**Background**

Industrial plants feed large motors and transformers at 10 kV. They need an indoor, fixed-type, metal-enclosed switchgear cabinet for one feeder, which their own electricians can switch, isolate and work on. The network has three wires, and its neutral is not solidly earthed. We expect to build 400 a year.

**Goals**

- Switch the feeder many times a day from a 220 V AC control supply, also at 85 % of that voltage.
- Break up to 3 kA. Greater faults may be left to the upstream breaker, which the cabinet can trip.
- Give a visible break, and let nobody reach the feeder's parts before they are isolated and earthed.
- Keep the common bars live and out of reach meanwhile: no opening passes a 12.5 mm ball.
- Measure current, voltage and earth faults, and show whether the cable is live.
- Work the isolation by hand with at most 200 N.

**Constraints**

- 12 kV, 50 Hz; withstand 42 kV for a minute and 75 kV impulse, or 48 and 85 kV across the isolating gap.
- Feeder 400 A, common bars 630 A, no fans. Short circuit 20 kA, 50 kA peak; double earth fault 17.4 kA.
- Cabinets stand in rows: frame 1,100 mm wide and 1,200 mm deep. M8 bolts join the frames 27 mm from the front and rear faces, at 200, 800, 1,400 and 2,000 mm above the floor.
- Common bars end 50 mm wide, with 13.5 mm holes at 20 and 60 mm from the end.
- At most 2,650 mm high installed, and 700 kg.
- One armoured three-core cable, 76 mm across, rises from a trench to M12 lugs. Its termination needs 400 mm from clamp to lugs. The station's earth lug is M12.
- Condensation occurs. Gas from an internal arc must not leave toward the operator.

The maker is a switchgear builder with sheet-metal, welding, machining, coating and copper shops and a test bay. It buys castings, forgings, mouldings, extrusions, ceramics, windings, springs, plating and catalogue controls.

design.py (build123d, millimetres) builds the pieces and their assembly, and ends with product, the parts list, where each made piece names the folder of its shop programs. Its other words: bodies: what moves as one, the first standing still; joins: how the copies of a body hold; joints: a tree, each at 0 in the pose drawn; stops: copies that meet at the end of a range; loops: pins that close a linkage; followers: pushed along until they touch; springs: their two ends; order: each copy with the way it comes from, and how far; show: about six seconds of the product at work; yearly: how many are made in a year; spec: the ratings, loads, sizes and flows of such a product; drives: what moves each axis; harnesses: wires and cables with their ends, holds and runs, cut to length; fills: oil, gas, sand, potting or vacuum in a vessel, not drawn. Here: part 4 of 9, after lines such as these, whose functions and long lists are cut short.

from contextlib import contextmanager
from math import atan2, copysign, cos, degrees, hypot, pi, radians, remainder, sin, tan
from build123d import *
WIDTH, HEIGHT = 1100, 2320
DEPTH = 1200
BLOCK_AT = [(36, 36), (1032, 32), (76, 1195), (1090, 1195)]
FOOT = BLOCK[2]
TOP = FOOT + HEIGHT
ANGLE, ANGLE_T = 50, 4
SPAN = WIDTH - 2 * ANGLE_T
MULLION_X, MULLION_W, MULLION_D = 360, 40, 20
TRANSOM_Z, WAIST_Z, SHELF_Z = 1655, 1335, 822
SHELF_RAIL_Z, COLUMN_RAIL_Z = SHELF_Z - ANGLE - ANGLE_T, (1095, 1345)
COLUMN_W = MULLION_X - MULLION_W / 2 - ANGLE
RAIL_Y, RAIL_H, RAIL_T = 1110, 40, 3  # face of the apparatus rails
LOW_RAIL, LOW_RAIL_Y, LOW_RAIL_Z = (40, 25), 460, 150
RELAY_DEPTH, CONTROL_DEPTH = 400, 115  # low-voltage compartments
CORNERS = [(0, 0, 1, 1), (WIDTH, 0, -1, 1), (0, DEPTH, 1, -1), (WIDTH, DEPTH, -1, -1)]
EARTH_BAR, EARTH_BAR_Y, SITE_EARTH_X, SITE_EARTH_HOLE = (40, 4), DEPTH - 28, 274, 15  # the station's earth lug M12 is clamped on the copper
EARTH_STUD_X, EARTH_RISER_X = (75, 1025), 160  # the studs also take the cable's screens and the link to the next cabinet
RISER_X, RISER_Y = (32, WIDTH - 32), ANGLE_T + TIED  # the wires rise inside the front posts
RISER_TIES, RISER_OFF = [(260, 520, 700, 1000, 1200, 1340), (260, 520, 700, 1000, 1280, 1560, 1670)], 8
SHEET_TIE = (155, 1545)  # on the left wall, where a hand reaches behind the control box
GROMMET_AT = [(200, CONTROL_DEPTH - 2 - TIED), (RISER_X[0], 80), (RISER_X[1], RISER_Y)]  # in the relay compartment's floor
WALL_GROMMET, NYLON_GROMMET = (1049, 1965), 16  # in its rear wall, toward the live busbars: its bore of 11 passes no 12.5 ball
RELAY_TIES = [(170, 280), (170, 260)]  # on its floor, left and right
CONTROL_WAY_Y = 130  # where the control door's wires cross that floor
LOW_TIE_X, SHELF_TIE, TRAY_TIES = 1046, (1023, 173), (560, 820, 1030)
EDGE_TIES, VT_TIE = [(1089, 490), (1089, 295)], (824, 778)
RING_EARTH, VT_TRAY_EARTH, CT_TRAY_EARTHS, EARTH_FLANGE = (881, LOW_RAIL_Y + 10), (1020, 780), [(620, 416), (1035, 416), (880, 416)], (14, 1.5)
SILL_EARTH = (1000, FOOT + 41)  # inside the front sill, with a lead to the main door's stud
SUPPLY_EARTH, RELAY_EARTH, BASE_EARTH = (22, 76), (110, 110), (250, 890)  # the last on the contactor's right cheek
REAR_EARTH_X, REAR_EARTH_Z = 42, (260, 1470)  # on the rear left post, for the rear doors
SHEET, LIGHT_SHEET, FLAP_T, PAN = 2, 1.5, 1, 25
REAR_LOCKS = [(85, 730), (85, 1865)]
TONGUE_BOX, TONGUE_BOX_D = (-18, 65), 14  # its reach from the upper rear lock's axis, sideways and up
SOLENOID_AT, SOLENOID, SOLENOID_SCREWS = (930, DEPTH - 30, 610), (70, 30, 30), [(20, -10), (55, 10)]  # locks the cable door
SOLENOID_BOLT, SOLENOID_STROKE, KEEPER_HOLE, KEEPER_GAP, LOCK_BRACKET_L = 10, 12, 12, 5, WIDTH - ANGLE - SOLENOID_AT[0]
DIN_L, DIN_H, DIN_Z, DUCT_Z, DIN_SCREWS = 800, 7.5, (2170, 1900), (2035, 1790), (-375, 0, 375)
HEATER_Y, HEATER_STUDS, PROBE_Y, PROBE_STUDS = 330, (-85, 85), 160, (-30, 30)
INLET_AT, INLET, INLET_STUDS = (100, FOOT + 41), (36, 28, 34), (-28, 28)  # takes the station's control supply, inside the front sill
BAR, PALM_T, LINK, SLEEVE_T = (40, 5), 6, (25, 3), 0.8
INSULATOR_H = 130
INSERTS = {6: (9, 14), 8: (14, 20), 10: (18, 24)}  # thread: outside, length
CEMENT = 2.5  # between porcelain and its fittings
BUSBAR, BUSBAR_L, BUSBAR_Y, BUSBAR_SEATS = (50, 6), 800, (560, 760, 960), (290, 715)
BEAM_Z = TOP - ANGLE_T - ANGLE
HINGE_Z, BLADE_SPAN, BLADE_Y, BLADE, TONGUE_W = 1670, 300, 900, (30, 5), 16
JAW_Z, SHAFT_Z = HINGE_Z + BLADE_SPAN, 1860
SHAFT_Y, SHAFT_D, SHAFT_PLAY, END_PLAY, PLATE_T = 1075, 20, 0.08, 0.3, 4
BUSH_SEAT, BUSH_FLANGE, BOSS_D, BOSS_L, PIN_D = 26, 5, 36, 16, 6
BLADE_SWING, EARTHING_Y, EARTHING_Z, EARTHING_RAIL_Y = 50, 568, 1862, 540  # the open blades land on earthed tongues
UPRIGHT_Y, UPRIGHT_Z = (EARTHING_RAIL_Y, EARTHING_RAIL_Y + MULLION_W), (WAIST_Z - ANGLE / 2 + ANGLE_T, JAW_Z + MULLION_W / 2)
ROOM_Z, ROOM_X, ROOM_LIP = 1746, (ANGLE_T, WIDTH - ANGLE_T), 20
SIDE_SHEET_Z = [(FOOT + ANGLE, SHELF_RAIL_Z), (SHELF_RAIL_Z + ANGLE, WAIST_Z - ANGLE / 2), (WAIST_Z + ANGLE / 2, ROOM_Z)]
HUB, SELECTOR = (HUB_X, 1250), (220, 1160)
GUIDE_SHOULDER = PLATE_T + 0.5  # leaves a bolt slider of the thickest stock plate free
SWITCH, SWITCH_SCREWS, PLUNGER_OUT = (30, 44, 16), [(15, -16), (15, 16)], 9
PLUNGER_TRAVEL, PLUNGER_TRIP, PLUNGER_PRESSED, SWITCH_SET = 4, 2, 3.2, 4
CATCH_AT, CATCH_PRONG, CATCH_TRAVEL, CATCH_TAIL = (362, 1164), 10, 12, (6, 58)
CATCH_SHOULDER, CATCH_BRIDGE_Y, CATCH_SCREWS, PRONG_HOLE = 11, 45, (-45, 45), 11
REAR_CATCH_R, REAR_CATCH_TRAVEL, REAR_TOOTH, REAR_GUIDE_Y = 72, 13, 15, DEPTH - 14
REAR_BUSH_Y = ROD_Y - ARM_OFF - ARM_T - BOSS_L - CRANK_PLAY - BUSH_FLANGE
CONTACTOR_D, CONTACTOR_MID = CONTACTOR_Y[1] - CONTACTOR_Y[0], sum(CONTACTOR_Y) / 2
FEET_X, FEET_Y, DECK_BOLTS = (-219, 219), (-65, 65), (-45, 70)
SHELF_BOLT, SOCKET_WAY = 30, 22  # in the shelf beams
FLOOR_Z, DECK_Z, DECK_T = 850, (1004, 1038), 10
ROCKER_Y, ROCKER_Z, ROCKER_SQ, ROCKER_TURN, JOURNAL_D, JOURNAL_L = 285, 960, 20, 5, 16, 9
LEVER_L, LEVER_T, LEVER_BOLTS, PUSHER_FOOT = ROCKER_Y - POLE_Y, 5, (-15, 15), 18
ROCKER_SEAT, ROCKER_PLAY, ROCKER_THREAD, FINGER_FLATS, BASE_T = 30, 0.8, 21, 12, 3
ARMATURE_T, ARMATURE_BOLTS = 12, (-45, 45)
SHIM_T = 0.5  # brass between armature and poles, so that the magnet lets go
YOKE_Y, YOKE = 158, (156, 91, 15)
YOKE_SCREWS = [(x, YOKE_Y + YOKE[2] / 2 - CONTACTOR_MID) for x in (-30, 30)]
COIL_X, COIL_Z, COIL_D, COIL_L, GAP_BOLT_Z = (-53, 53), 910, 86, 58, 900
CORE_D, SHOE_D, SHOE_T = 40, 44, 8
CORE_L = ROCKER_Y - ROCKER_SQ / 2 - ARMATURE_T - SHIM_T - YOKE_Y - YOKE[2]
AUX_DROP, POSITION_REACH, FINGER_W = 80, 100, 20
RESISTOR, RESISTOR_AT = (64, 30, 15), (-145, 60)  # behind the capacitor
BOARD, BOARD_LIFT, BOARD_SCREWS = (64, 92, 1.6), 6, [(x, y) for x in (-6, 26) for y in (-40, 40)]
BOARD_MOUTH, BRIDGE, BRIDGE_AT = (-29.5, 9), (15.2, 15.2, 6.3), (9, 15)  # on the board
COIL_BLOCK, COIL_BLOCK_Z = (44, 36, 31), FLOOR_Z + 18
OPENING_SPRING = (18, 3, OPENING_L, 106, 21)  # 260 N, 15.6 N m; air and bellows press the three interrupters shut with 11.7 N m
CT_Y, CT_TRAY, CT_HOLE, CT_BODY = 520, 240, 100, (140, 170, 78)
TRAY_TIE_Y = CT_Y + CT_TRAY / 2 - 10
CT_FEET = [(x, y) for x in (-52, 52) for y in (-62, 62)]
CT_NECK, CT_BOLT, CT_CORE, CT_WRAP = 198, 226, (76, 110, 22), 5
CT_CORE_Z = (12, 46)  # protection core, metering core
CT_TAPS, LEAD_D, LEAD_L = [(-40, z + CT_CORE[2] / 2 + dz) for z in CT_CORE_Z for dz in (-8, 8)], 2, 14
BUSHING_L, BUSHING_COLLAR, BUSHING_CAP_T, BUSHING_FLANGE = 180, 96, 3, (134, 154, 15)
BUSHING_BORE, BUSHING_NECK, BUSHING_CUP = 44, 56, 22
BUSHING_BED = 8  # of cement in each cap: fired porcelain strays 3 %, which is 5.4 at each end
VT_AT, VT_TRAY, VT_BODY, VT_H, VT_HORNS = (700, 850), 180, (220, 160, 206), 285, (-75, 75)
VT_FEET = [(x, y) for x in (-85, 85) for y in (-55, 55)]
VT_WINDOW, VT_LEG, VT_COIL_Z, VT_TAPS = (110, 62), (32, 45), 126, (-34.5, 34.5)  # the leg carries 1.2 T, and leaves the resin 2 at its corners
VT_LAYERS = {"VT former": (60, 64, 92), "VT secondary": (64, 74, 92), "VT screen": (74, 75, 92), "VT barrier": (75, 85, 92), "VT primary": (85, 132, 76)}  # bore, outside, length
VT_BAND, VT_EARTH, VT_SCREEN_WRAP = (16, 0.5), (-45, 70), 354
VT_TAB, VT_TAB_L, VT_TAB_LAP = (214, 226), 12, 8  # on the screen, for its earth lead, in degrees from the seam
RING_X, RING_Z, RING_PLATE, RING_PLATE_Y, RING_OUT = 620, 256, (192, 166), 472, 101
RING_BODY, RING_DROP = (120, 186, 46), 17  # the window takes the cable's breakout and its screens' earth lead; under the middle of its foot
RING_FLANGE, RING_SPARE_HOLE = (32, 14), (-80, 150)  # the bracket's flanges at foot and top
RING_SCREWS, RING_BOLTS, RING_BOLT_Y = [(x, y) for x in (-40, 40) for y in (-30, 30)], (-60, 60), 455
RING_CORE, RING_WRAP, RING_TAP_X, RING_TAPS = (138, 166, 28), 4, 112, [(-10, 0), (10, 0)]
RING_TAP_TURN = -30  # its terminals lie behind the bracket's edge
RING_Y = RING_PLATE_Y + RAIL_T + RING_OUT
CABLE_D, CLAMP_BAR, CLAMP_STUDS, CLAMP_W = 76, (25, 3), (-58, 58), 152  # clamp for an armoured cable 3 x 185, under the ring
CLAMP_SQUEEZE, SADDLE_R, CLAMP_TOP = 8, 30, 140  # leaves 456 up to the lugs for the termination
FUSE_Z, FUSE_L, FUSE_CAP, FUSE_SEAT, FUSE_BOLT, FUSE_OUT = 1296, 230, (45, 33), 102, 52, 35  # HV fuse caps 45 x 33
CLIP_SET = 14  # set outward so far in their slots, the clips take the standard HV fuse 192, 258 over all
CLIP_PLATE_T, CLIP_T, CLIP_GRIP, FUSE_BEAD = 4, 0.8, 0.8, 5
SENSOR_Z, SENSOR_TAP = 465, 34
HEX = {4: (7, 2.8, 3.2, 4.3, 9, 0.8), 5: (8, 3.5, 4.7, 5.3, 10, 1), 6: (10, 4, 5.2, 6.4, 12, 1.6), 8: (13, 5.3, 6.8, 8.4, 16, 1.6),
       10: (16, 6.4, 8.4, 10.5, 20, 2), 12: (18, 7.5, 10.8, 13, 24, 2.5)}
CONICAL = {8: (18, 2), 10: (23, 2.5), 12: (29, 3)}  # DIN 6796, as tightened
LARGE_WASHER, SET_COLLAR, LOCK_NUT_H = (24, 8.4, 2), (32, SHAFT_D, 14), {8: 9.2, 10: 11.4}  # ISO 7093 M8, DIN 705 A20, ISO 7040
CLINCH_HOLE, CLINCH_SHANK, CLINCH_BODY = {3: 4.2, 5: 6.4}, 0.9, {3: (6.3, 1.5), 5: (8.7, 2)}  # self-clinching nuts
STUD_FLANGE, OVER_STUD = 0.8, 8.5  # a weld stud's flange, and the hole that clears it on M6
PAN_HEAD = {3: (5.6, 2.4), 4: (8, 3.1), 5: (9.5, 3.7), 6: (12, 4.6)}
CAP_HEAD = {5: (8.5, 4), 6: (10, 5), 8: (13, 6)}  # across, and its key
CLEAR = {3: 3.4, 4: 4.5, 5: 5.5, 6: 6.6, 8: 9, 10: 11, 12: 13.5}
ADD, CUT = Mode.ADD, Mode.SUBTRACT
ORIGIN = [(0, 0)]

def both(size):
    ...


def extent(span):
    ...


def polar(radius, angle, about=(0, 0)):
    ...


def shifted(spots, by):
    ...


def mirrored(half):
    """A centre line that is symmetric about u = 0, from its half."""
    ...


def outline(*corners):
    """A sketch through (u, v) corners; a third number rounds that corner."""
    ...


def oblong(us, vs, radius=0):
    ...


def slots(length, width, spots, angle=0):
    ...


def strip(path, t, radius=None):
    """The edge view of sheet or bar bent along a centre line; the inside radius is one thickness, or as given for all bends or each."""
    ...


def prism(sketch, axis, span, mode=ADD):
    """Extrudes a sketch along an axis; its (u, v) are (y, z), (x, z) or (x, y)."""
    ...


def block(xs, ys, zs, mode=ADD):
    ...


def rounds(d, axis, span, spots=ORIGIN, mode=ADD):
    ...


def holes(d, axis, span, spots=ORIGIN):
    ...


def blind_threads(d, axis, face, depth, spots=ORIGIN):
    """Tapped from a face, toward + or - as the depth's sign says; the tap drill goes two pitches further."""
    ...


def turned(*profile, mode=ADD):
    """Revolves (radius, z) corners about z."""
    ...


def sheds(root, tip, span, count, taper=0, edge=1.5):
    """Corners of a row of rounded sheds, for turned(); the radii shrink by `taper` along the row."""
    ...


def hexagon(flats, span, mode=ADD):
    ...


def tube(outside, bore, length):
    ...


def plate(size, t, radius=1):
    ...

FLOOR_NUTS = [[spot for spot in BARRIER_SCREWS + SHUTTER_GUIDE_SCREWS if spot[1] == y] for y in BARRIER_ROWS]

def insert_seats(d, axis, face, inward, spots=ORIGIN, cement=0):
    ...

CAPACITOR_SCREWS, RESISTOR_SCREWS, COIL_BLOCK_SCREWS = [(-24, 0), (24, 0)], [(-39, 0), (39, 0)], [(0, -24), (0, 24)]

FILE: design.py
def make_pole_lever():
    with BuildPart() as part:
        prism(outline((25, 10, 2), (-25, 10, 2), (-25, -10, 5), (-11, -LEVER_L - 14, 6), (11, -LEVER_L - 14, 6), (25, -10, 5)), "z", (-LEVER_T, 0))
        holes(CLEAR[6], "z", (-LEVER_T, 0), [(x, 0) for x in LEVER_BOLTS])
        prism(slots(11.5, CLEAR[8] + 0.5, [(0, -LEVER_L - 0.7)], 90), "z", (-LEVER_T, 0), CUT)
    return part.part


def armature_plate(t):
    with BuildPart() as part:
        prism(oblong(both(160), (-80, ROCKER_SQ / 2 + 4), 4), "z", (0, t))
        prism(oblong(both(54), (-18, -9), 2), "z", (0, t), CUT)  # the middle lever passes here
        holes(CLEAR[8], "z", (0, t), [(x, 0) for x in ARMATURE_BOLTS])
        prism(slots(11, 9, [(0, GAP_BOLT_Z - ROCKER_Z + 0.5)], 90), "z", (0, t), CUT)
    return part.part


def make_armature():
    return armature_plate(ARMATURE_T)


def make_armature_shim():
    with BuildPart() as part:
        add(armature_plate(SHIM_T))
        holes(OPENING_SPRING[0] + 6, "z", (0, SHIM_T), [(0, GAP_BOLT_Z - ROCKER_Z)])  # the opening spring seats on the steel
    return part.part


def make_auxiliary_finger():
    """A bell crank: its leg presses the auxiliary switch when the contactor is shut, its arm the position switch when it is open."""
    with BuildPart() as part:
        with BuildSketch(Plane.YZ):
            add(oblong(both(FINGER_W), (-AUX_DROP - 10, 13), 4))
            add(oblong((-POSITION_REACH - 10, 0), both(FINGER_W), 4))
            with BuildSketch(mode=CUT):
                Circle(JOURNAL_D / 2 + 0.1)
                Rectangle(FINGER_FLATS + 0.1, ROCKER_SQ, mode=Mode.INTERSECT)
        extrude(amount=-PLATE_T)
    return part.part


def make_magnet_yoke():
    w, high, t = YOKE[0] / 2, YOKE[1], YOKE[2]
    with BuildPart() as part:
        prism(outline((-w, 0), (w, 0), (w, high, 14), (-w, high, 14)), "y", (0, t))
        holes(CLEAR[8], "y", (0, t), [(x, COIL_Z - FLOOR_Z) for x in COIL_X])
        holes(CLEAR[8], "y", (0, t), [(0, GAP_BOLT_Z - FLOOR_Z)])
        blind_threads(8, "z", 0, 18, [(x, t / 2) for x, _ in YOKE_SCREWS])
    return part.part


def make_magnet_core():
    with BuildPart() as part:
        turned((0, 0), (CORE_D / 2, 0), (CORE_D / 2, CORE_L - SHOE_T), (SHOE_D / 2, CORE_L - SHOE_T), (SHOE_D / 2, CORE_L), (0, CORE_L))
        blind_threads(8, "z", 0, 16)
    return part.part


def make_coil_bobbin():
    """Its mould parts along the axis; two cores meet in the middle of the bore."""
    end, r, rim = CORE_L - SHOE_T, CORE_D / 2, COIL_D / 2
    start, lean = end - COIL_L, 1
    with BuildPart() as part:
        turned((r + 0.6, 0), (r + 3, 0), (r + 3, start - lean, 1), (rim, start), (rim, start + 3 - lean), (r + 3, start + 3, 1),
               (r + 3, end - 3, 1), (rim, end - 3 + lean), (rim, end), (r + 0.6, end), (r + 0.1, end / 2))
    return part.part


def make_closing_coil():
    inner, outer, length = CORE_D / 2 + 3, COIL_D / 2 - 4, COIL_L - 6
    with BuildPart() as part:
        turned((inner, 0, 1), (outer, 0), (outer, length), (inner, length, 1))
    return part.part


def make_rectifier_board():
    with BuildPart() as part:
        block(both(BOARD[0]), both(BOARD[1]), (0, BOARD[2]))
        holes(4.3, "z", (0, BOARD[2]), BOARD_SCREWS)
    return part.part


def make_bridge_rectifier():
    with BuildPart() as part:
        add(plate(BRIDGE, BRIDGE[2]))
        holes(3.8, "z", (0, BRIDGE[2]))
    return part.part


def make_holding_capacitor():
    with BuildPart() as part:
        rounds(38, "y", both(56), [(0, 21)])
        fillet(part.edges().filter_by(GeomType.CIRCLE), 5)
        block(both(58), both(14), (0, 3))
        holes(CLEAR[4], "z", (0, 3), CAPACITOR_SCREWS)
    return part.part


def make_damping_resistor():
    """In a ribbed aluminium housing, with both leads at +x."""
    long, wide, high = RESISTOR
    with BuildPart() as part:
        block(both(long), both(wide), (0, high))
        for y in (-9, -3, 3, 9):
            block(both(long), (y - 1, y + 1), (high - 1.5, high), CUT)
        prism(oblong(both(long + 26), both(wide), 3), "z", (0, 3))
        holes(CLEAR[4], "z", (0, 3), RESISTOR_SCREWS)
    return part.part


def make_coil_terminal_block():
    with BuildPart() as part:
        prism(oblong(both(COIL_BLOCK[0]), both(COIL_BLOCK[1]), 2), "z", (0, COIL_BLOCK[2]))
        block(both(14), both(COIL_BLOCK[1] + 24), (0, 3))
        for side in (-1, 1):
            block(both(COIL_BLOCK[0]), (side * COIL_BLOCK[1] / 2, side * (COIL_BLOCK[1] / 2 - 1)), (22, 23), CUT)  # the cover's seam
        holes(CLEAR[4], "z", (0, 3), COIL_BLOCK_SCREWS)
    return part.part


# ---------------------------------------------------------------- transformers, bushing, fuses and sensors
def through_bar(pins=()):
    with BuildPart() as part:
        prism(oblong(both(BAR[0]), both(2 * CT_BOLT + 40), 3), "y", both(PALM_T))
        holes(CLEAR[12], "y", both(PALM_T), [(0, z) for z in both(2 * CT_BOLT)])  # takes a cable lug M12
        if pins:
            holes(PIN_D, "y", both(PALM_T), [(0, z) for z in pins])
    return part.part


BUSHING_PINS = both(2 * (BUSHING_L + BUSHING_BED + BUSHING_CAP_T) + PIN_D)
BUSHING_SLOT = (BAR[0] + 5, PALM_T + 0.4)


def make_ct_primary():
    return through_bar()


def make_bushing_bar():
    return through_bar(BUSHING_PINS)


def toroid(core, wrap=0, z=0, mode=ADD):
    """A ring core (bore, outside, height) that stands on z, or the room of the winding round it."""
    inner, outer, low, high = core[0] / 2 - wrap, core[1] / 2 + wrap, z - wrap, z + core[2] + wrap
    turned((inner, low, wrap), (outer, low, wrap), (outer, high, wrap), (inner, high, wrap), mode=mode)


def toroid_winding(core, wrap, face, taps):
    with BuildPart() as part:
        toroid(core, wrap)
        toroid(core, mode=CUT)
        holes(LEAD_D, "z", (core[2], core[2] + wrap), [polar((core[0] + core[1]) / 4, -40)])  # the winding's start comes up here
        holes(LEAD_D, "x", (face - INSERTS[6][1] - LEAD_L, face), taps)
    return part.part


def tap_seats(face, spots, lead):
    """Room in the resin for secondary terminals on a face toward +x, and for their leads."""
    insert_seats(6, "x", face, -1, spots)
    holes(LEAD_D, "x", (face - INSERTS[6][1] - lead - 3, face), spots)


def make_secondary_lead():
    return tube(LEAD_D, 0, LEAD_L)


def make_ct_core():
    return tube(CT_CORE[1], CT_CORE[0], CT_CORE[2])


def make_ct_winding():
    return toroid_winding(CT_CORE, CT_WRAP, CT_BODY[0] / 2, shifted(CT_TAPS[:2], (0, -CT_CORE_Z[0])))

def make_ct_body():
    w, d, high = CT_BODY
    with BuildPart() as part:
        prism(oblong(both(w), both(d), 14), "z", (0, high))
        with BuildSketch(Plane.XY.offset(high)):
            RectangleRounded(w, d, 14)
        with BuildSketch(Plane.XY.offset(high + 36)):
            RectangleRounded(84, 100, 14)
        loft()
        turned((0, -CT_NECK), (32, -CT_NECK, 3), *sheds(32, 46, (8 - CT_NECK, -40), 9), (32, -34, 3), (46, -24, 3), (46, 1), (29, 1),
               *sheds(29, 41, (high + 38, CT_NECK - 4), 4), (29, CT_NECK, 3), (0, CT_NECK))
        block(both(BAR[0]), both(PALM_T), both(2 * CT_NECK), CUT)
        for z in CT_CORE_Z:
            toroid(CT_CORE, CT_WRAP, z, CUT)
        insert_seats(10, "z", 0, 1, CT_FEET)
        tap_seats(w / 2, CT_TAPS, LEAD_L)
    return part.part


def make_wall_bushing():
    r, bore, neck, shoulder = BUSHING_COLLAR / 2, BUSHING_BORE / 2, BUSHING_NECK / 2, BUSHING_L - BUSHING_CUP
    half = [(r, 20, 3), (34, 32, 3), *sheds(34, 47, (38, shoulder), 5, edge=3), (34, shoulder, 1), (neck, shoulder, 2), (neck, BUSHING_L), (bore, BUSHING_L)]
    with BuildPart() as part:
        turned(*[(radius, -z, *edge) for radius, z, *edge in reversed(half)], *half)
    return part.part


def make_bushing_flange():
    w, d, t = BUSHING_FLANGE
    with BuildPart() as part:
        prism(oblong(both(w), both(d), 14), "z", (0, t))
        holes(BUSHING_COLLAR + 2 * CEMENT, "z", (0, t))
        holes(10, "z", (0, t), CT_FEET)
    return part.part


def make_flange_cement():
    return tube(BUSHING_COLLAR + 2 * CEMENT, BUSHING_COLLAR, BUSHING_FLANGE[2])


def make_bushing_cap():
    """A cup over the porcelain's neck, with the inside of its floor on z = 0."""
    r, t = BUSHING_NECK / 2 + CEMENT, BUSHING_CAP_T
    with BuildPart() as part:
        turned((0, 0), (r, 0), (r, -BUSHING_CUP), (r + t, -BUSHING_CUP), (r + t, t, 2), (0, t))
        prism(slots(*BUSHING_SLOT, ORIGIN), "z", (0, t), CUT)
    return part.part


def make_neck_cement():
    """Sets while the cap lies against the bar's pin, so that the stack is tight whatever length the porcelain has."""
    with BuildPart() as part:
        rounds(BUSHING_NECK + 2 * CEMENT, "z", (-BUSHING_CUP, 0))
        holes(BUSHING_NECK, "z", (-BUSHING_CUP, -BUSHING_BED))
        block(both(BAR[0]), both(PALM_T), (-BUSHING_BED, 0), CUT)
    return part.part


def vt_core_ring():
    """The wound core seen along its strip's width, about the middle of its upper leg."""
    (w, h), leg = VT_WINDOW, VT_LEG[0]
    with BuildSketch() as sketch:
        with Locations((0, -(h + leg) / 2)):
            RectangleRounded(w + 2 * leg, h + 2 * leg, leg + 4)
            RectangleRounded(w, h, 4, mode=CUT)
    return sketch.sketch


def make_vt_core_half():
    with BuildPart() as part:
        prism(vt_core_ring(), "y", both(VT_LEG[1]))
        split(bisect_by=Plane.YZ)
    return part.part


def make_core_band():
    """Draws the core's ground faces together."""
    (w, h), leg, (wide, t) = VT_WINDOW, VT_LEG[0], VT_BAND
    with BuildPart() as part:
        for grown, mode in ((leg + t, ADD), (leg, CUT)):
            prism(Pos(0, -(h + leg) / 2) * oblong(both(w + 2 * grown), both(h + 2 * grown), grown + 4), "y", both(wide), mode)
    return part.part


def vt_layer(name):
    bore, outside, length = VT_LAYERS[name]
    return tube(outside, bore, length)


def make_vt_former():
    return vt_layer("VT former")


def make_vt_secondary():
    """Its own wire ends run out to the terminals, so that no seam lies beside the former."""
    with BuildPart() as part:
        add(vt_layer("VT secondary"))
        rounds(LEAD_D, "z", (VT_COIL_L, VT_COIL_L + VT_LEAD_L), [(0, y) for y in VT_TAPS])
    return part.part


def make_vt_screen():
    """Earthed between the windings; its seam is open, or it would be a shorted turn."""
    bore, outside, length = VT_LAYERS["VT screen"]
    with BuildPart() as part:
        revolve((Plane.YZ.location * oblong((bore / 2, outside / 2), (0, length))).faces(), Axis.Z, VT_SCREEN_WRAP)
        revolve((Rot(0, 0, VT_TAB[0]) * Plane.YZ.location * oblong((bore / 2, outside / 2), (length, length + VT_TAB_L))).faces(), Axis.Z, extent(VT_TAB))
    return part.part


def make_vt_barrier():
    return vt_layer("VT barrier")


def make_vt_primary():
    return vt_layer("VT primary")


VT_COIL_L = VT_LAYERS["VT former"][2]
VT_LEAD_L = (VT_BODY[0] - VT_COIL_L) / 2 - INSERTS[6][1]
EARTH_LEAD_R, EARTH_LEAD_OFF = 4, 0.95  # its bends, and its middle from what it is pressed on and soldered to
EARTH_LEAD_X = VT_WINDOW[0] / 2 + VT_LEG[0] + VT_BAND[1] + EARTH_LEAD_OFF
ON_TAB = polar(VT_LAYERS["VT screen"][0] / 2 - EARTH_LEAD_OFF, sum(VT_TAB) / 2, (0, VT_COIL_Z))
EARTH_INSERT_X, CORE_LEAD_Z = VT_BODY[0] / 2 - INSERTS[6][1], VT_EARTH[1] - 3
EARTH_LEAD = [(VT_COIL_L / 2 + VT_TAB_L - VT_TAB_LAP, *ON_TAB), (EARTH_LEAD_X, *ON_TAB), (EARTH_LEAD_X, *VT_EARTH), (EARTH_INSERT_X, *VT_EARTH)]
CORE_LEAD = [(EARTH_LEAD_X, VT_BAND[0] / 2, CORE_LEAD_Z), (EARTH_LEAD_X, VT_EARTH[0], CORE_LEAD_Z), (EARTH_INSERT_X, VT_EARTH[0], CORE_LEAD_Z)]


def make_earth_lead():
    """One wire from the screen's tab, past the core's side, to the earth terminal; it is soldered on before the screen is wound in."""
    with BuildPart() as part:
        with BuildLine():
            FilletPolyline(*EARTH_LEAD, radius=EARTH_LEAD_R)
        with BuildSketch(Plane.YZ.offset(EARTH_LEAD[0][0])):
            with Locations(ON_TAB):
                Circle(LEAD_D / 2)
        sweep()
    return part.part


def make_core_lead():
    """Soldered across the core's band, and to the earth terminal."""
    with BuildPart() as part:
        with BuildLine():
            FilletPolyline(*CORE_LEAD, radius=EARTH_LEAD_R)
        with BuildSketch(Plane(CORE_LEAD[0], z_dir=(0, 1, 0))):
            Circle(LEAD_D / 2)
        sweep()
    return part.part


PRIMARY_LEAD_Z, PRIMARY_LEAD_R = VT_COIL_Z + VT_LAYERS["VT primary"][1] / 2 - 6, 15
PRIMARY_LEAD = [(VT_LAYERS["VT primary"][2] / 2, PRIMARY_LEAD_Z), (VT_HORNS[1], PRIMARY_LEAD_Z), (VT_HORNS[1], VT_H - INSERTS[10][1])]


def make_vt_primary_lead():
    with BuildPart() as part:
        with BuildLine(Plane.XZ):
            FilletPolyline(*PRIMARY_LEAD, radius=PRIMARY_LEAD_R)
        with BuildSketch(Plane.YZ.offset(PRIMARY_LEAD[0][0])):
            with Locations((0, PRIMARY_LEAD_Z)):
                Circle(LEAD_D / 2)
        sweep()
    return part.part


def make_vt_body():
    w, d, high = VT_BODY
    with BuildPart() as horn:
        turned((0, high - 30), (21, high - 30), *sheds(21, 33, (high + 2, VT_H - 5), 4), (21, VT_H, 3), (0, VT_H))
    with BuildPart() as part:
        prism(outline((-d / 2, 0), (d / 2, 0), (d / 2, high, 50), (-d / 2, high, 50)), "x", both(w))
        with Locations(*[(x, 0) for x in VT_HORNS]):
            add(horn.part)
        prism(Pos(0, VT_COIL_Z) * vt_core_ring(), "y", both(VT_LEG[1]), CUT)
        with Locations((0, 0, VT_COIL_Z)):
            add(make_core_band(), mode=CUT)
        for name, (*_, length) in VT_LAYERS.items():
            with Locations(Plane.YZ.offset(-length / 2) * Pos(0, VT_COIL_Z)):
                add(vt_layer(name), mode=CUT)
        with Locations(Pos(-VT_COIL_L / 2, 0, VT_COIL_Z) * Rot(0, 90, 0)):
            add(make_vt_screen(), mode=CUT)
        add(make_earth_lead(), mode=CUT)
        add(make_core_lead(), mode=CUT)
        insert_seats(6, "x", w / 2, -1, [VT_EARTH])
        insert_seats(10, "z", 0, 1, VT_FEET)
        insert_seats(10, "z", VT_H, -1, [(x, 0) for x in VT_HORNS])
        tap_seats(w / 2, [(y, VT_COIL_Z) for y in VT_TAPS], VT_LEAD_L)
        with PolarLocations(0, 2):
            add(make_vt_primary_lead(), mode=CUT)
    return part.part


def make_ring_core():
    return tube(RING_CORE[1], RING_CORE[0], RING_CORE[2])


def make_ring_winding():
    return toroid_winding(RING_CORE, RING_WRAP, RING_TAP_X, shifted(RING_TAPS, (0, RING_CORE[2] / 2)))


def make_ring_body():
    """Earth-fault transformer; the cable passes along z, and the foot faces -y."""
    bore, rim, h = (size / 2 for size in RING_BODY)
    with BuildPart() as ring:
        turned((bore, -h, 5), (rim, -h, 8), (rim, h, 8), (bore, h, 5))
        prism(oblong(both(42), both(24), 4), "x", (rim - 5, RING_TAP_X))
        toroid(RING_CORE, RING_WRAP, -RING_CORE[2] / 2, CUT)
        tap_seats(RING_TAP_X, RING_TAPS, LEAD_L)
    with BuildPart() as part:
        add(ring.part, rotation=(0, 0, RING_TAP_TURN))
        prism(Pos(0, RING_DROP) * oblong(both(100), both(82), 6), "y", (-RING_OUT, 20 - RING_OUT))
        toroid(RING_CORE, RING_WRAP, -RING_CORE[2] / 2, CUT)
        insert_seats(6, "y", -RING_OUT, 1, shifted(RING_SCREWS, (0, RING_DROP)))
    return part.part


def make_ring_bracket():
    """A plate on a foot, stiffened by two tapered flanges."""
    (wide, high), (foot, top), h, relief = RING_PLATE, RING_FLANGE, RAIL_T / 2, 2 * RAIL_T + 0.5
    left, right = both(wide - RAIL_T)
    with BuildPart() as part:
        prism(strip([(left, -foot), (left, h), (right, h), (right, -foot)], RAIL_T), "z", (relief, high))
        prism(outline((-foot, relief), (-top, high), (-foot, high)), "x", both(wide), CUT)
        prism(strip([(-foot, h), (h, h), (h, high)], RAIL_T), "x", both(wide - 2 * relief))
        holes(5, "y", (0, RAIL_T), [RING_SPARE_HOLE])
        holes(CLEAR[6], "y", (0, RAIL_T), shifted(RING_SCREWS, (0, RING_Z - LOW_RAIL_Z)))
        holes(CLEAR[8], "z", (0, RAIL_T), [(x, RING_BOLT_Y - RING_PLATE_Y) for x in RING_BOLTS])
    return part.part


CABLE_BRACKET = mirrored([(-CLAMP_W / 2, LOW_RAIL_Y + LOW_RAIL[0] / 2 + CABLE_D / 2 - RING_Y), (-CLAMP_W / 2, -CLAMP_BAR[1] / 2)])
CABLE_SADDLE = mirrored(shifted([(CLAMP_STUDS[0] - 12, 0), (-CABLE_D / 2, 0), (-CABLE_D / 2, CABLE_D - CLAMP_SQUEEZE)], (-CLAMP_BAR[1] / 2, CLAMP_BAR[1] / 2)))
SADDLE_RADII = [CLAMP_BAR[1], SADDLE_R, SADDLE_R, CLAMP_BAR[1]]


def make_cable_bracket():
    """Stands off the low rail; the cable lies on its face, z = 0."""
    with BuildPart() as part:
        prism(strip(CABLE_BRACKET, CLAMP_BAR[1]), "x", both(CLAMP_BAR[0]))
    return part.part


def make_cable_saddle():
    """Lower than the cable is thick, so that it grips, and no pull reaches the transformers' palms."""
    with BuildPart() as part:
        prism(strip(CABLE_SADDLE, CLAMP_BAR[1], SADDLE_RADII), "x", both(CLAMP_BAR[0]))
        holes(CLEAR[10], "z", (0, CLAMP_BAR[1]), [(0, y) for y in CLAMP_STUDS])
    return part.part


def make_fuse():
    """A bead of sealant runs round the rim of each cap."""
    r, end, neck = FUSE_CAP[0] / 2, FUSE_L / 2, FUSE_L / 2 - FUSE_CAP[1]
    half = [(21, neck - FUSE_BEAD), (r + 0.5, neck - FUSE_BEAD, 1.5), (r + 0.5, neck - 1), (r, neck - 0.5), (r, end, 2), (0, end)]
    with BuildPart() as part:
        turned(*[(radius, -z, *edge) for radius, z, *edge in reversed(half)], *half)
    return part.part


def make_fuse_clip():
    """Its jaws stand closer than the cap that they grip, and press it with 10 N each; the tab stops the fuse's end."""
    r = FUSE_CAP[0] / 2 - CLIP_GRIP
    middle, end = r + CLIP_T / 2, FUSE_L / 2 - FUSE_SEAT + 1 + CLIP_T / 2
    knee = middle / cos(radians(30))
    jaw = [(13, CLIP_T / 2), (13, FUSE_OUT - (knee - 13) / tan(radians(30))), (knee, FUSE_OUT), (knee - 8, FUSE_OUT + 8 / tan(radians(30))), (30, FUSE_OUT + 24)]
    with BuildPart() as part:
        prism(strip([(-x, z) for x, z in reversed(jaw)] + jaw, CLIP_T, [2, r, 2, 2, 2, 2, r, 2]), "y", (-20, 11))
        prism(strip([(-CLIP_SET - 10, CLIP_T / 2), (end, CLIP_T / 2), (end, FUSE_OUT)], CLIP_T, 2), "x", both(18))
        prism(slots(CLEAR[10] + CLIP_SET, CLEAR[10], [(0, -CLIP_SET / 2)], 90), "z", (0, CLIP_T), CUT)
    return part.part


def make_clip_plate():
    with BuildPart() as part:
        prism(oblong(both(30), (-24, FUSE_BOLT + 15), 4), "z", (0, CLIP_PLATE_T))
        holes(CLEAR[10], "z", (0, CLIP_PLATE_T))
        holes(CLEAR[8], "z", (0, CLIP_PLATE_T), [(0, FUSE_BOLT)])
    return part.part


def make_voltage_sensor():
    with BuildPart() as part:
        turned((0, 0), (50, 0, 2), (50, 14, 2), (34, 16, 1), *sheds(34, 50, (17, 122), 5, taper=6), (28, INSULATOR_H, 3), (0, INSULATOR_H))
        holes(10, "z", (0, 22))
        holes(10, "z", (INSULATOR_H - 22, INSULATOR_H))
        holes(5, "z", (0, 10), [(0, SENSOR_TAP)])
    return part.part


# ---------------------------------------------------------------- standard parts
def chamfered_hexagon(flats, high):
    hexagon(flats, (0, high))
    r, c = flats / 2, 0.08 * flats
    turned((0, 0), (r, 0), (r + 1.25 * c, c), (r + 1.25 * c, high - c), (r, high), (0, high), mode=Mode.INTERSECT)


def bolt(d, length):
    with BuildPart() as part:
        chamfered_hexagon(*HEX[d][:2])
        rounds(d, "z", (-length, 0))
    return part.part


def sems_bolt(d, length, kind=bolt):
    """A bolt or screw whose washer is captive; the washer bears on z = 0."""
    *_, outside, t = HEX[d]
    with BuildPart() as part:
        rounds(outside, "z", (0, t))
        with Locations((0, 0, t)):
            add(kind(d, length))
    return part.part


def nut(d, high=None):
    with BuildPart() as part:
        chamfered_hexagon(HEX[d][0], high or HEX[d][2])
        holes(d, "z", (0, high or HEX[d][2]))
    return part.part


def lock_nut(d):
    r, low, high = 0.47 * HEX[d][0], HEX[d][2], LOCK_NUT_H[d]
    with BuildPart() as part:
        add(nut(d))
        turned((d / 2, low), (r, low), (r, high, 1), (d / 2, high))
    return part.part


def washer(d):
    bore, outside, t = HEX[d][3:]
    return tube(outside, bore, t)


def conical_washer(d):
    outside, t = CONICAL[d]
    return tube(outside, HEX[d][3], t)


def screw(d, length):
    head, high = PAN_HEAD[d]
    with BuildPart() as part:
        turned((0, -length), (d / 2, -length), (d / 2, 0), (head / 2, 0), (head / 2, 0.45 * high), (0.3 * head, high), (0, high))
        block(both(0.8 * d), both(0.2 * d), (high / 2, high), CUT)
        block(both(0.2 * d), both(0.8 * d), (high / 2, high), CUT)
    return part.part


def cap_screw(d, length):
    with BuildPart() as part:
        rounds(CAP_HEAD[d][0], "z", (0, d))
        rounds(d, "z", (-length, 0))
        hexagon(CAP_HEAD[d][1], (0.45 * d, d), CUT)
    return part.part


def weld_stud(d, length):
    with BuildPart() as part:
        rounds(d + 2, "z", (0, STUD_FLANGE))
        rounds(d, "z", (0, length))
    return part.part


def make_earth_stud():
    with BuildPart() as part:
        rounds(EARTH_FLANGE[0], "z", (0, EARTH_FLANGE[1]))
        rounds(6, "z", (0, 20))
    return part.part


def clinch_nut(d):
    outside, high = CLINCH_BODY[d]
    with BuildPart() as part:
        rounds(outside, "z", (0, high))
        rounds(CLINCH_HOLE[d], "z", (-CLINCH_SHANK, 0))
        holes(d, "z", (-CLINCH_SHANK, high))
    return part.part


def make_set_collar():
    with BuildPart() as part:
        add(tube(*SET_COLLAR))
        holes(6, "y", (-SET_COLLAR[0], 0), [(0, SET_COLLAR[2] / 2)])
    return part.part


def make_set_screw():
    with BuildPart() as part:
        turned((0, -8), (2.4, -8), (3, -7.4), (3, 0), (0, 0))
        hexagon(3, (-3, 0), CUT)
    return part.part


def make_guide_screw():
    with BuildPart() as part:
        turned((0, -PLATE_T), (3, -PLATE_T), (3, 0), (4, 0), (4, GUIDE_SHOULDER), (7, GUIDE_SHOULDER), (7, PLATE_T + 4), (0, PLATE_T + 4))
        hexagon(4, (PLATE_T + 1, PLATE_T + 4), CUT)
    return part.part


def make_e_clip():
    with BuildPart() as part:
        rounds(12, "z", (0, 0.7))
        holes(6, "z", (0, 0.7))
        prism(outline((0, -2.6), (7, -2), (7, 2), (0, 2.6)), "z", (0, 0.7), CUT)
    return part.part


def make_ring_nut():
    with BuildPart() as part:
        hexagon(27, (0, 6))
        holes(22, "z", (0, 6))
    return part.part


def make_eye_bolt():
    with BuildPart() as part:
        turned((0, -20), (6, -20), (6, 0), (15, 0), (15, 4), (9, 10), (0, 10))
        with Locations((0, 0, 28)):
            Torus(21, 6, rotation=(90, 0, 0))
    return part.part


# ---------------------------------------------------------------- fitting
# Each copy is named once below, in the order of assembly, with its place, its body and its joins.
# In the contactor and the interlock, each thread without a lock nut or a conical washer is set with thread locker, which is listed as no join
UP, DOWN, FRONT, BACK, RIGHT, LEFT = Rot(0, 0, 0), Rot(0, 180, 0), Rot(90, 0, 0), Rot(-90, 0, 0), Rot(0, 90, 0), Rot(0, -90, 0)  # where a piece's z points
HALF_TURN, QUARTER_TURN = Rot(0, 0, 180), Rot(0, 0, 90)
PLACES, BODIES, JOINS, ORDER = {}, {"cabinet": []}, [], []
JOINTS, STOPS, LOOPS, FOLLOWERS, SPRINGS = [], [], [], [], []
open_steps, open_bodies = [ORDER], ["cabinet"]


def at(x, y, z, facing=UP):
    return Pos(x, y, z) * facing


def point(place):
    return [round(v, 3) for v in place.position]


def axis_of(place):
    return [round(v, 6) for v in place.z_axis.direction]


def place_of(name):
    piece, number = name.rsplit("-", 1)
    return PLACES[piece][int(number) - 1]


def new(piece, place, body=None):
    """Names the next copy of a piece."""
    PLACES.setdefault(piece, []).append(place)
    name = f"{piece}-{len(PLACES[piece])}"
    BODIES.setdefault(body or open_bodies[-1], []).append(name)
    return name


def put(names, way=UP, travel=60):
    """A step: from the side that `way` faces, along a list of moves, or made in place."""
    how = {"in_place": way} if isinstance(way, str) else {"path": way} if isinstance(way, list) else {"from": axis_of(way), "travel": travel}
    open_steps[-1].append({"put": list(names), **how})


def join(names, **kinds):
    JOINS.extend([name, other, kind] for kind, others in kinds.items() for name in names for other in others)


def fit(piece, places, way=None, travel=60, body=None, **kinds):
    """Puts one copy, or a list of copies, on along their own z unless a way is given."""
    row = places if isinstance(places, list) else [places]
    names = [new(piece, place, body) for place in row]
    put(names, row[0] if way is None else way, travel)
    join(names, **kinds)
    return names if isinstance(places, list) else names[0]


@contextmanager
def bench(name, way=UP, travel=60, body=None):
    """What is fitted inside is built aside first, and goes in as one."""
    open_steps.append([])
    open_bodies.append(body or open_bodies[-1])
    yield
    open_bodies.pop()
    steps = open_steps.pop()
    open_steps[-1].append({"group": name, "steps": steps})
    put(["@" + name], way, travel)


def on(base, spots, z=0, facing=UP):
    return [base * at(x, y, z, facing) for x, y in spots]


def way_out(seat, travel, then=None):
    """Along a seat's axis, and then sideways where room is short."""
    return [[round(travel * v, 3) for v in axis_of(seat)], *([then] if then else [])]


def washers(d, seats, way, live=False, body=None):
    """Plain washers, or conical ones on a joint that carries current; returns the seats on top of them."""
    fit(f"{'Conical washer' if live else 'Washer'} M{d}", seats, way, body=body)
    return [seat * Pos(0, 0, CONICAL[d][1] if live else HEX[d][5]) for seat in seats]


def bolt_in(d, length, seats, body=None, then=None, live=False):
    """Bolts with captive washers; on a joint that carries current, plain bolts with conical washers."""
    if live:
        seats = washers(d, seats, way_out(seats[0], 20, then), live, body)
    return fit(f"{'Bolt' if live else 'Sems bolt'} M{d}x{length}", seats, way_out(seats[0], length + 5, then), body=body)


def nut_on(d, seats, travel=30, then=None, live=False):
    """Nuts with washers."""
    way = way_out(seats[0], travel, then)
    return fit(f"Nut M{d}", washers(d, seats, way, live), way)


def bolt_through(d, length, seats, grip, head_then=None, nut_then=None, live=False):
    """Bolts with a washer on each side and a nut."""
    bolt_in(d, length, seats, then=head_then)
    nut_on(d, [seat * at(0, 0, -grip, DOWN) for seat in seats], length, nut_then, live)


def bar_joint(*words, **more):
    """A bolted lap of two conductors."""
    bolt_through(*words, live=True, **more)


def weld_studs(size, seats, sheet):
    join([sheet], weld=fit(f"Weld stud {size}", seats))


def earth_stud(seat, base):
    """Its flange is kept free of paint, and seats a lug."""
    return fit("Earth stud", seat, weld=[base])


def earth_nut(stud, then=None):
    nut_on(6, [place_of(stud) * Pos(0, 0, EARTH_FLANGE[1])], 60, then)


def tie_posts(base, facing, *spots):
    return fit("Tie post", [at(*spot, facing) for spot in spots], weld=[base])


def moulded(piece, place, inserts, cast_in=(), way="poured"):
    """A body poured or moulded round its inserts, given as (thread, place on the body), and round what is cast in; returns the inserts."""
    names = [new(f"Insert M{d}", place * seat) for d, seat in inserts]
    put(names)
    fit(piece, place, way, overmould=[*names, *cast_in])
    return names


def tap_leads(seats, windings):
    """The leads from a transformer's windings, two each, to the backs of its terminal inserts."""
    leads = fit("Secondary lead", [seat * Pos(0, 0, -INSERTS[6][1] - LEAD_L) for seat in seats])
    for k, lead in enumerate(leads):
        join([lead], solder=[windings[k // 2]])
    return leads


def terminal_screws(seats, leads, inserts):
    for lead, name in zip(leads, inserts[-len(leads):]):
        join([lead], solder=[name])
    return fit("Screw M6x8", seats)


def cemented(piece, cement, seat, porcelain, travel=60):
    fit(piece, seat, travel=travel, glue=[fit(cement, seat, "poured", glue=[porcelain])])  # set in cement


def joint(name, kind, place, span=None, on_body="cabinet", **more):
    JOINTS.append({"name": name, "type": kind, "on": on_body, "moves": name, "at": point(place), "axis": axis_of(place), **({"range": span} if span else {}), **more})


def stop(name, value, *between):
    STOPS.append({"joint": name, "at": value, "between": list(between)})


def follower(name, toward, *between):
    FOLLOWERS.append({"joint": name, "between": list(between), "toward": toward})


def spring(name, place, length, first, second):
    SPRINGS.append({"copy": name, "from": [first, point(place)], "to": [second, point(place * Pos(0, 0, length))]})


def limit_switch(name, place, cam, pressed=0, slotted=0, on_washers=False):
    """Screwed to tapped holes, or, where it has to be set, bolted through slots in a wall of that thickness."""
    switch, plunger = new("Limit switch", place), new("Switch plunger", place * Pos(pressed, 0), name)
    put([switch, plunger], place, 30)
    seats = on(place, SWITCH_SCREWS, SWITCH[2])
    fit("Screw M4x25" if slotted else "Screw M4x20", washers(4, seats, place) if on_washers else seats)
    if slotted:
        nut_on(4, on(place, SWITCH_SCREWS, -slotted, DOWN))
    joint(name, "slide", place * at(0, 0, SWITCH[2] / 2, RIGHT), [-pressed, PLUNGER_TRAVEL - pressed])
    follower(name, -1, plunger, cam)
    return switch


def solenoid_lock(name, place, way):
    """Returns its case and its bolt."""
    parts = [new("Solenoid bolt", place, name), new("Solenoid lock", place)]
    put(parts, way)
    fit("Screw M4x12", on(place, SOLENOID_SCREWS, PLATE_T))
    joint(name, "slide", place * at(0, 0, -SOLENOID[2] / 2, RIGHT), [0, SOLENOID_STROKE])
    for end in (0, SOLENOID_STROKE):
        stop(name, end, *parts)
    return parts[::-1]


# Frame: stitch-welded in a jig, then powder coated
MID_X, MID_Y = WIDTH / 2, DEPTH / 2
FRONT_WALL, REAR_WALL = Pos(MID_X, 0, 0), at(MID_X, DEPTH, 0, HALF_TURN)
SIDE_WALLS = [at(0, MID_Y, 0, Rot(0, 0, -90)), at(WIDTH, MID_Y, 0, Rot(0, 0, 90))]
POSTS = ["Front left post-1", "Front right post-1", "Rear left post-1", "Rear right post-1"]


def side_rails(piece, z, facing=UP):
    return [fit(piece, wall * at(0, 0, z, facing), wall * FRONT, weld=POSTS[k::2]) for k, wall in enumerate(SIDE_WALLS)]


blocks = fit("Timber block", on(UP, BLOCK_AT))  # under the cabinet until it is anchored on site

with bench("frame"):
    put([new(name[:-2], at(*corner[:2], FOOT)) for name, corner in zip(POSTS, CORNERS)])
    foot_rails = side_rails("Foot rail", FOOT)
    front_sill = fit("Cross rail", FRONT_WALL * Pos(0, 0, FOOT), FRONT, weld=POSTS[:2])
    rear_sill = fit("Cross rail", REAR_WALL * Pos(0, 0, FOOT), BACK, weld=POSTS[2:])
    weld_studs("M8x25", [at(x, EARTH_BAR_Y, FOOT + ANGLE_T) for x in EARTH_STUD_X], rear_sill)
    site_earth = at(SITE_EARTH_X, EARTH_BAR_Y, FOOT + ANGLE_T)
    weld_studs("M12x30", [site_earth], rear_sill)
    inlet = at(INLET_AT[0], ANGLE_T, INLET_AT[1], BACK)
    weld_studs("M6x12", on(inlet, [(x, 0) for x in INLET_STUDS]), front_sill)
    sill_earth = earth_stud(at(SILL_EARTH[0], ANGLE_T, SILL_EARTH[1], BACK), front_sill)
    heater = at(ANGLE_T, HEATER_Y, FOOT + 28, RIGHT * Rot(0, 0, 90))
    weld_studs("M6x20", on(heater, [(x, 0) for x in HEATER_STUDS]), foot_rails[0])
    low_rail = fit("Low rail", at(MID_X, LOW_RAIL_Y, LOW_RAIL_Z, DOWN), UP, weld=foot_rails)
    cable_clamp = at(RING_X, RING_Y - CABLE_D / 2, CLAMP_TOP - CLAMP_BAR[0] / 2, BACK * QUARTER_TURN)
    weld_studs("M8x25", on(cable_clamp, [(0, y) for y in CLAMP_STUDS]), fit("Cable bracket", cable_clamp, weld=[low_rail]))
    supply_earth = earth_stud(at(*SUPPLY_EARTH, FOOT + ANGLE_T), foot_rails[0])
    rear_earths = [earth_stud(at(REAR_EARTH_X, DEPTH, z, BACK), POSTS[2]) for z in REAR_EARTH_Z]
    low_ties = tie_posts(low_rail, UP, (LOW_TIE_X, LOW_RAIL_Y, LOW_RAIL_Z))
    ring_earth = earth_stud(at(*RING_EARTH, LOW_RAIL_Z), low_rail)
    BESIDE = [(RISER_X[0] - RISER_OFF, QUARTER_TURN * HALF_TURN), (RISER_X[1] + RISER_OFF, QUARTER_TURN)]  # tie posts that face the middle, left and right
    riser_ties = [tie_posts(base, BACK * turn, *[(x, ANGLE_T, z) for z in levels]) for base, (x, turn), levels in zip(POSTS, BESIDE, RISER_TIES)]
    foot_ties = [tie_posts(base, turn, (x, y, FOOT + ANGLE_T))[0] for base, (x, turn), y in zip(foot_rails, BESIDE, (120, 250))]
    shelf_rails = side_rails("Side rail", SHELF_RAIL_Z)
    shelf = fit("Shelf beam", [at(MID_X, CONTACTOR_MID + y - SHELF_BOLT, SHELF_Z, DOWN) for y in FEET_Y], UP, weld=shelf_rails)
    shelf_ties = tie_posts(shelf[0], UP, (*SHELF_TIE, SHELF_Z))
    side_ties = tie_posts(shelf_rails[0], DOWN * QUARTER_TURN, *[(BESIDE[0][0], y, SHELF_RAIL_Z) for y in (1040, 800, 560, 320)])
    probe = at(ANGLE / 2 - 8, PROBE_Y, SHELF_RAIL_Z, DOWN * QUARTER_TURN)
    weld_studs("M6x12", on(probe, [(x, 0) for x in PROBE_STUDS]), shelf_rails[0])
    ct_tray = fit("CT tray", at(MID_X, CT_Y, SHELF_Z), weld=shelf_rails)
    tray_ties = tie_posts(ct_tray, HALF_TURN, *[(x, TRAY_TIE_Y, SHELF_Z) for x in TRAY_TIES])
    ct_earths = [earth_stud(at(*spot, SHELF_Z), ct_tray) for spot in CT_TRAY_EARTHS]
    edge_ties = [tie_posts(base, QUARTER_TURN, (*spot, SHELF_Z))[0] for base, spot in zip((ct_tray, shelf[1]), EDGE_TIES)]
    vt_tray = fit("VT tray", at(MID_X, VT_AT[1], SHELF_Z), weld=shelf_rails)
    vt_earth = earth_stud(at(*VT_TRAY_EARTH, SHELF_Z), vt_tray)
    vt_ties = tie_posts(vt_tray, BESIDE[0][1], (*VT_TIE, SHELF_Z))
    for piece, levels in (("Sensor rail", [SENSOR_Z]), ("Fuse rail", [FUSE_Z - FUSE_SEAT, FUSE_Z + FUSE_SEAT]), ("Switch rail", [HINGE_Z, JAW_Z])):
        fit(piece, [at(MID_X, RAIL_Y, z) for z in levels], FRONT, weld=POSTS[2:])
    tie_posts("Fuse rail-2", FRONT * QUARTER_TURN, (156, RAIL_Y, FUSE_Z + FUSE_SEAT))
    sensor_ties = tie_posts("Sensor rail-1", UP, *[(x, RAIL_Y + 6, SENSOR_Z + RAIL_H / 2) for x in (720, 480, 100)])
    waist_rails = side_rails("Side rail", WAIST_Z - ANGLE / 2)
    rear_waist = fit("Cross rail", REAR_WALL * Pos(0, 0, WAIST_Z - ANGLE / 2), BACK, weld=POSTS[2:])
    fit("Catch guide", at(HUB[0] + REAR_CATCH_R, REAR_GUIDE_Y, HUB[1], FRONT), DOWN, weld=[rear_waist])
    fit("Lock bracket", at(SOLENOID_AT[0] + LOCK_BRACKET_L / 2, DEPTH, SOLENOID_AT[2], HALF_TURN), BACK, weld=POSTS[3:])
    fit("Tongue box", at(WIDTH - REAR_LOCKS[1][0], DEPTH - ANGLE_T - TONGUE_BOX_D, REAR_LOCKS[1][1]), FRONT, weld=POSTS[3:])
    lock_ties = tie_posts(shelf_rails[1], DOWN * BESIDE[0][1], *[(BESIDE[1][0], y, SHELF_RAIL_Z) for y in (900, 660, 420, 180)])
    bracket = fit("Bearing bracket", at(HUB[0], REAR_BUSH_Y - PLATE_T, HUB[1], FRONT), RIGHT, weld=[waist_rails[0], shelf_rails[0]])
    transom = fit("Cross rail", FRONT_WALL * at(0, 0, TRANSOM_Z + ANGLE, DOWN), FRONT, weld=POSTS[:2])
    lower_mullion = fit("Lower mullion", at(MULLION_X, 0, FOOT + ANGLE), FRONT, weld=[front_sill, transom])
    weld_studs("M6x12", [at(CATCH_AT[0], RAIL_T, CATCH_AT[1] + z, BACK) for z in CATCH_SCREWS], lower_mullion)
    fit("Column rail", [at(ANGLE + COLUMN_W / 2, ANGLE_T, z, FRONT * turn) for z, turn in zip(COLUMN_RAIL_Z, (UP, HALF_TURN))], weld=[POSTS[0], lower_mullion])
    column_ties = tie_posts("Column rail-1", BACK, (200, ANGLE_T, COLUMN_RAIL_Z[0]))
    box = fit("Control box", at(ANGLE + COLUMN_W, CONTROL_DEPTH, COLUMN_RAIL_Z[1] + ANGLE / 2, HALF_TURN), BACK, weld=[POSTS[0], lower_mullion])
    box_ties = tie_posts(box, FRONT * QUARTER_TURN, (GROMMET_AT[0][0] + 6, CONTROL_DEPTH - SHEET, TRANSOM_Z - 45))
    with bench("relay partition", BACK):
        partition = fit("Relay partition", at(MID_X, 0, TRANSOM_Z + ANGLE), weld=[transom])
        fit("Clinch nut M5", [at(MID_X + x, RELAY_DEPTH + SHEET, z, BACK) for x in DIN_SCREWS for z in DIN_Z + DUCT_Z], press=[partition])
    relay_ties = [tie_posts(partition, turn, *[(x, y, TRANSOM_Z + ANGLE + SHEET) for y in ys]) for (x, turn), ys in zip(BESIDE, RELAY_TIES)]
    relay_earth = earth_stud(at(*RELAY_EARTH, TRANSOM_Z + ANGLE + SHEET), partition)
    side_plates = [fit("Relay side plate", at(MID_X + x, RELAY_DEPTH, TRANSOM_Z + ANGLE + SHEET), UP, 720, weld=[partition, base]) for base, x in zip(POSTS, both(SPAN - SHEET))]
    wall_ties = tie_posts(side_plates[0], RIGHT * QUARTER_TURN, (ANGLE_T + SHEET, 260, DUCT_Z[0] - 6))
    wall_ties += tie_posts(side_plates[0], RIGHT, (ANGLE_T + SHEET, CONTROL_WAY_Y - 6, DUCT_Z[1] + 50))
    wall_ties += tie_posts(side_plates[1], LEFT * QUARTER_TURN, (WIDTH - ANGLE_T - SHEET, 280, DUCT_Z[0] + 11))
    head_rail = fit("Head rail", FRONT_WALL * at(0, 0, TOP, DOWN), FRONT, weld=POSTS[:2])
    upper_mullion = fit("Upper mullion", at(MULLION_X, 0, TRANSOM_Z + ANGLE), FRONT, weld=[transom, head_rail])
    WEBS = [(MID_X + x, Rot(0, 0, turn)) for x, turn in zip(both(SPAN - 2 * MULLION_D), (90, -90))]  # channels that are open to the sides, left and right
    uprights = [fit("Side upright", at(x, sum(UPRIGHT_Y) / 2, UPRIGHT_Z[0], turn), weld=[base]) for (x, turn), base in zip(WEBS, waist_rails)]
    for piece, y, spots, bases in (("Busbar floor", 3, FLOOR_NUTS[0], [partition, *uprights]), ("Floor ledge", -150, FLOOR_NUTS[1], POSTS[2:])):
        with bench(piece.lower(), [[0, y, 0], [0, 0, 750]]):
            fit("Clinch nut M5", on(UP, spots, ROOM_Z - SHEET, DOWN), press=[fit(piece, at(0, 0, ROOM_Z), weld=bases)])
    stays = [fit("Side stay", at(x, RELAY_DEPTH + SHEET, JAW_Z, BACK * turn), UP, weld=[partition, base]) for (x, turn), base in zip(WEBS, uprights)]
    x, turn = WEBS[1]
    wiring_rail = fit("Wiring rail", at(x, UPRIGHT_Y[1], JAW_Z, BACK * turn), UP, weld=[uprights[1], "Switch rail-2"])
    fit("Earthing rail", at(MID_X, EARTHING_RAIL_Y, EARTHING_Z, DOWN), UP, weld=uprights)
    upper_ties = tie_posts("Switch rail-2", FRONT * HALF_TURN, (1008, RAIL_Y, JAW_Z + 1))
    for base, y in ((wiring_rail, 920), (wiring_rail, 700), (stays[1], 480)):
        upper_ties += tie_posts(base, LEFT * QUARTER_TURN, (x, y, WALL_GROMMET[1] + 4))
    for piece, (low, _), bases in zip(("Lower side sheet", "Middle side sheet", "Upper side sheet"), SIDE_SHEET_Z, (foot_rails[:1], shelf_rails[:1], waist_rails)):
        for k, base in enumerate(bases):  # under the waist, the next cabinet's left wall or the side cover closes the right side
            fit(piece, SIDE_WALLS[k] * Pos(0, ANGLE_T, low), SIDE_WALLS[k] * FRONT, weld=[base, *POSTS[k::2]])
    riser_ties[0] += tie_posts("Upper side sheet-1", RIGHT, (ANGLE_T, SHEET_TIE[0] - RISER_OFF, SHEET_TIE[1]))
    fit("Rear top rail", REAR_WALL * at(0, 0, TOP, DOWN), BACK, weld=POSTS[2:])
    eaves = side_rails("Eave rail", TOP, DOWN)
    beams = fit("Busbar beam", [at(MID_X, y - ANGLE / 2, BEAM_Z) for y in BUSBAR_Y], [[0, 60, 0], [0, 0, -60]], weld=eaves)
    fit("Insulator bearer", [at(x, BUSBAR_Y[1], BEAM_Z) for x in BUSBAR_SEATS], DOWN, weld=beams)
    pads = [at(*corner[:2], TOP, Rot(0, 0, turn)) for corner, turn in zip(CORNERS, (0, 90, -90, 180))]
    for pad, name in zip(pads, POSTS):
        fit("Lifting pad", pad, weld=[name])
join([front_sill], rests=blocks[:2])
join([rear_sill], rests=blocks[2:])
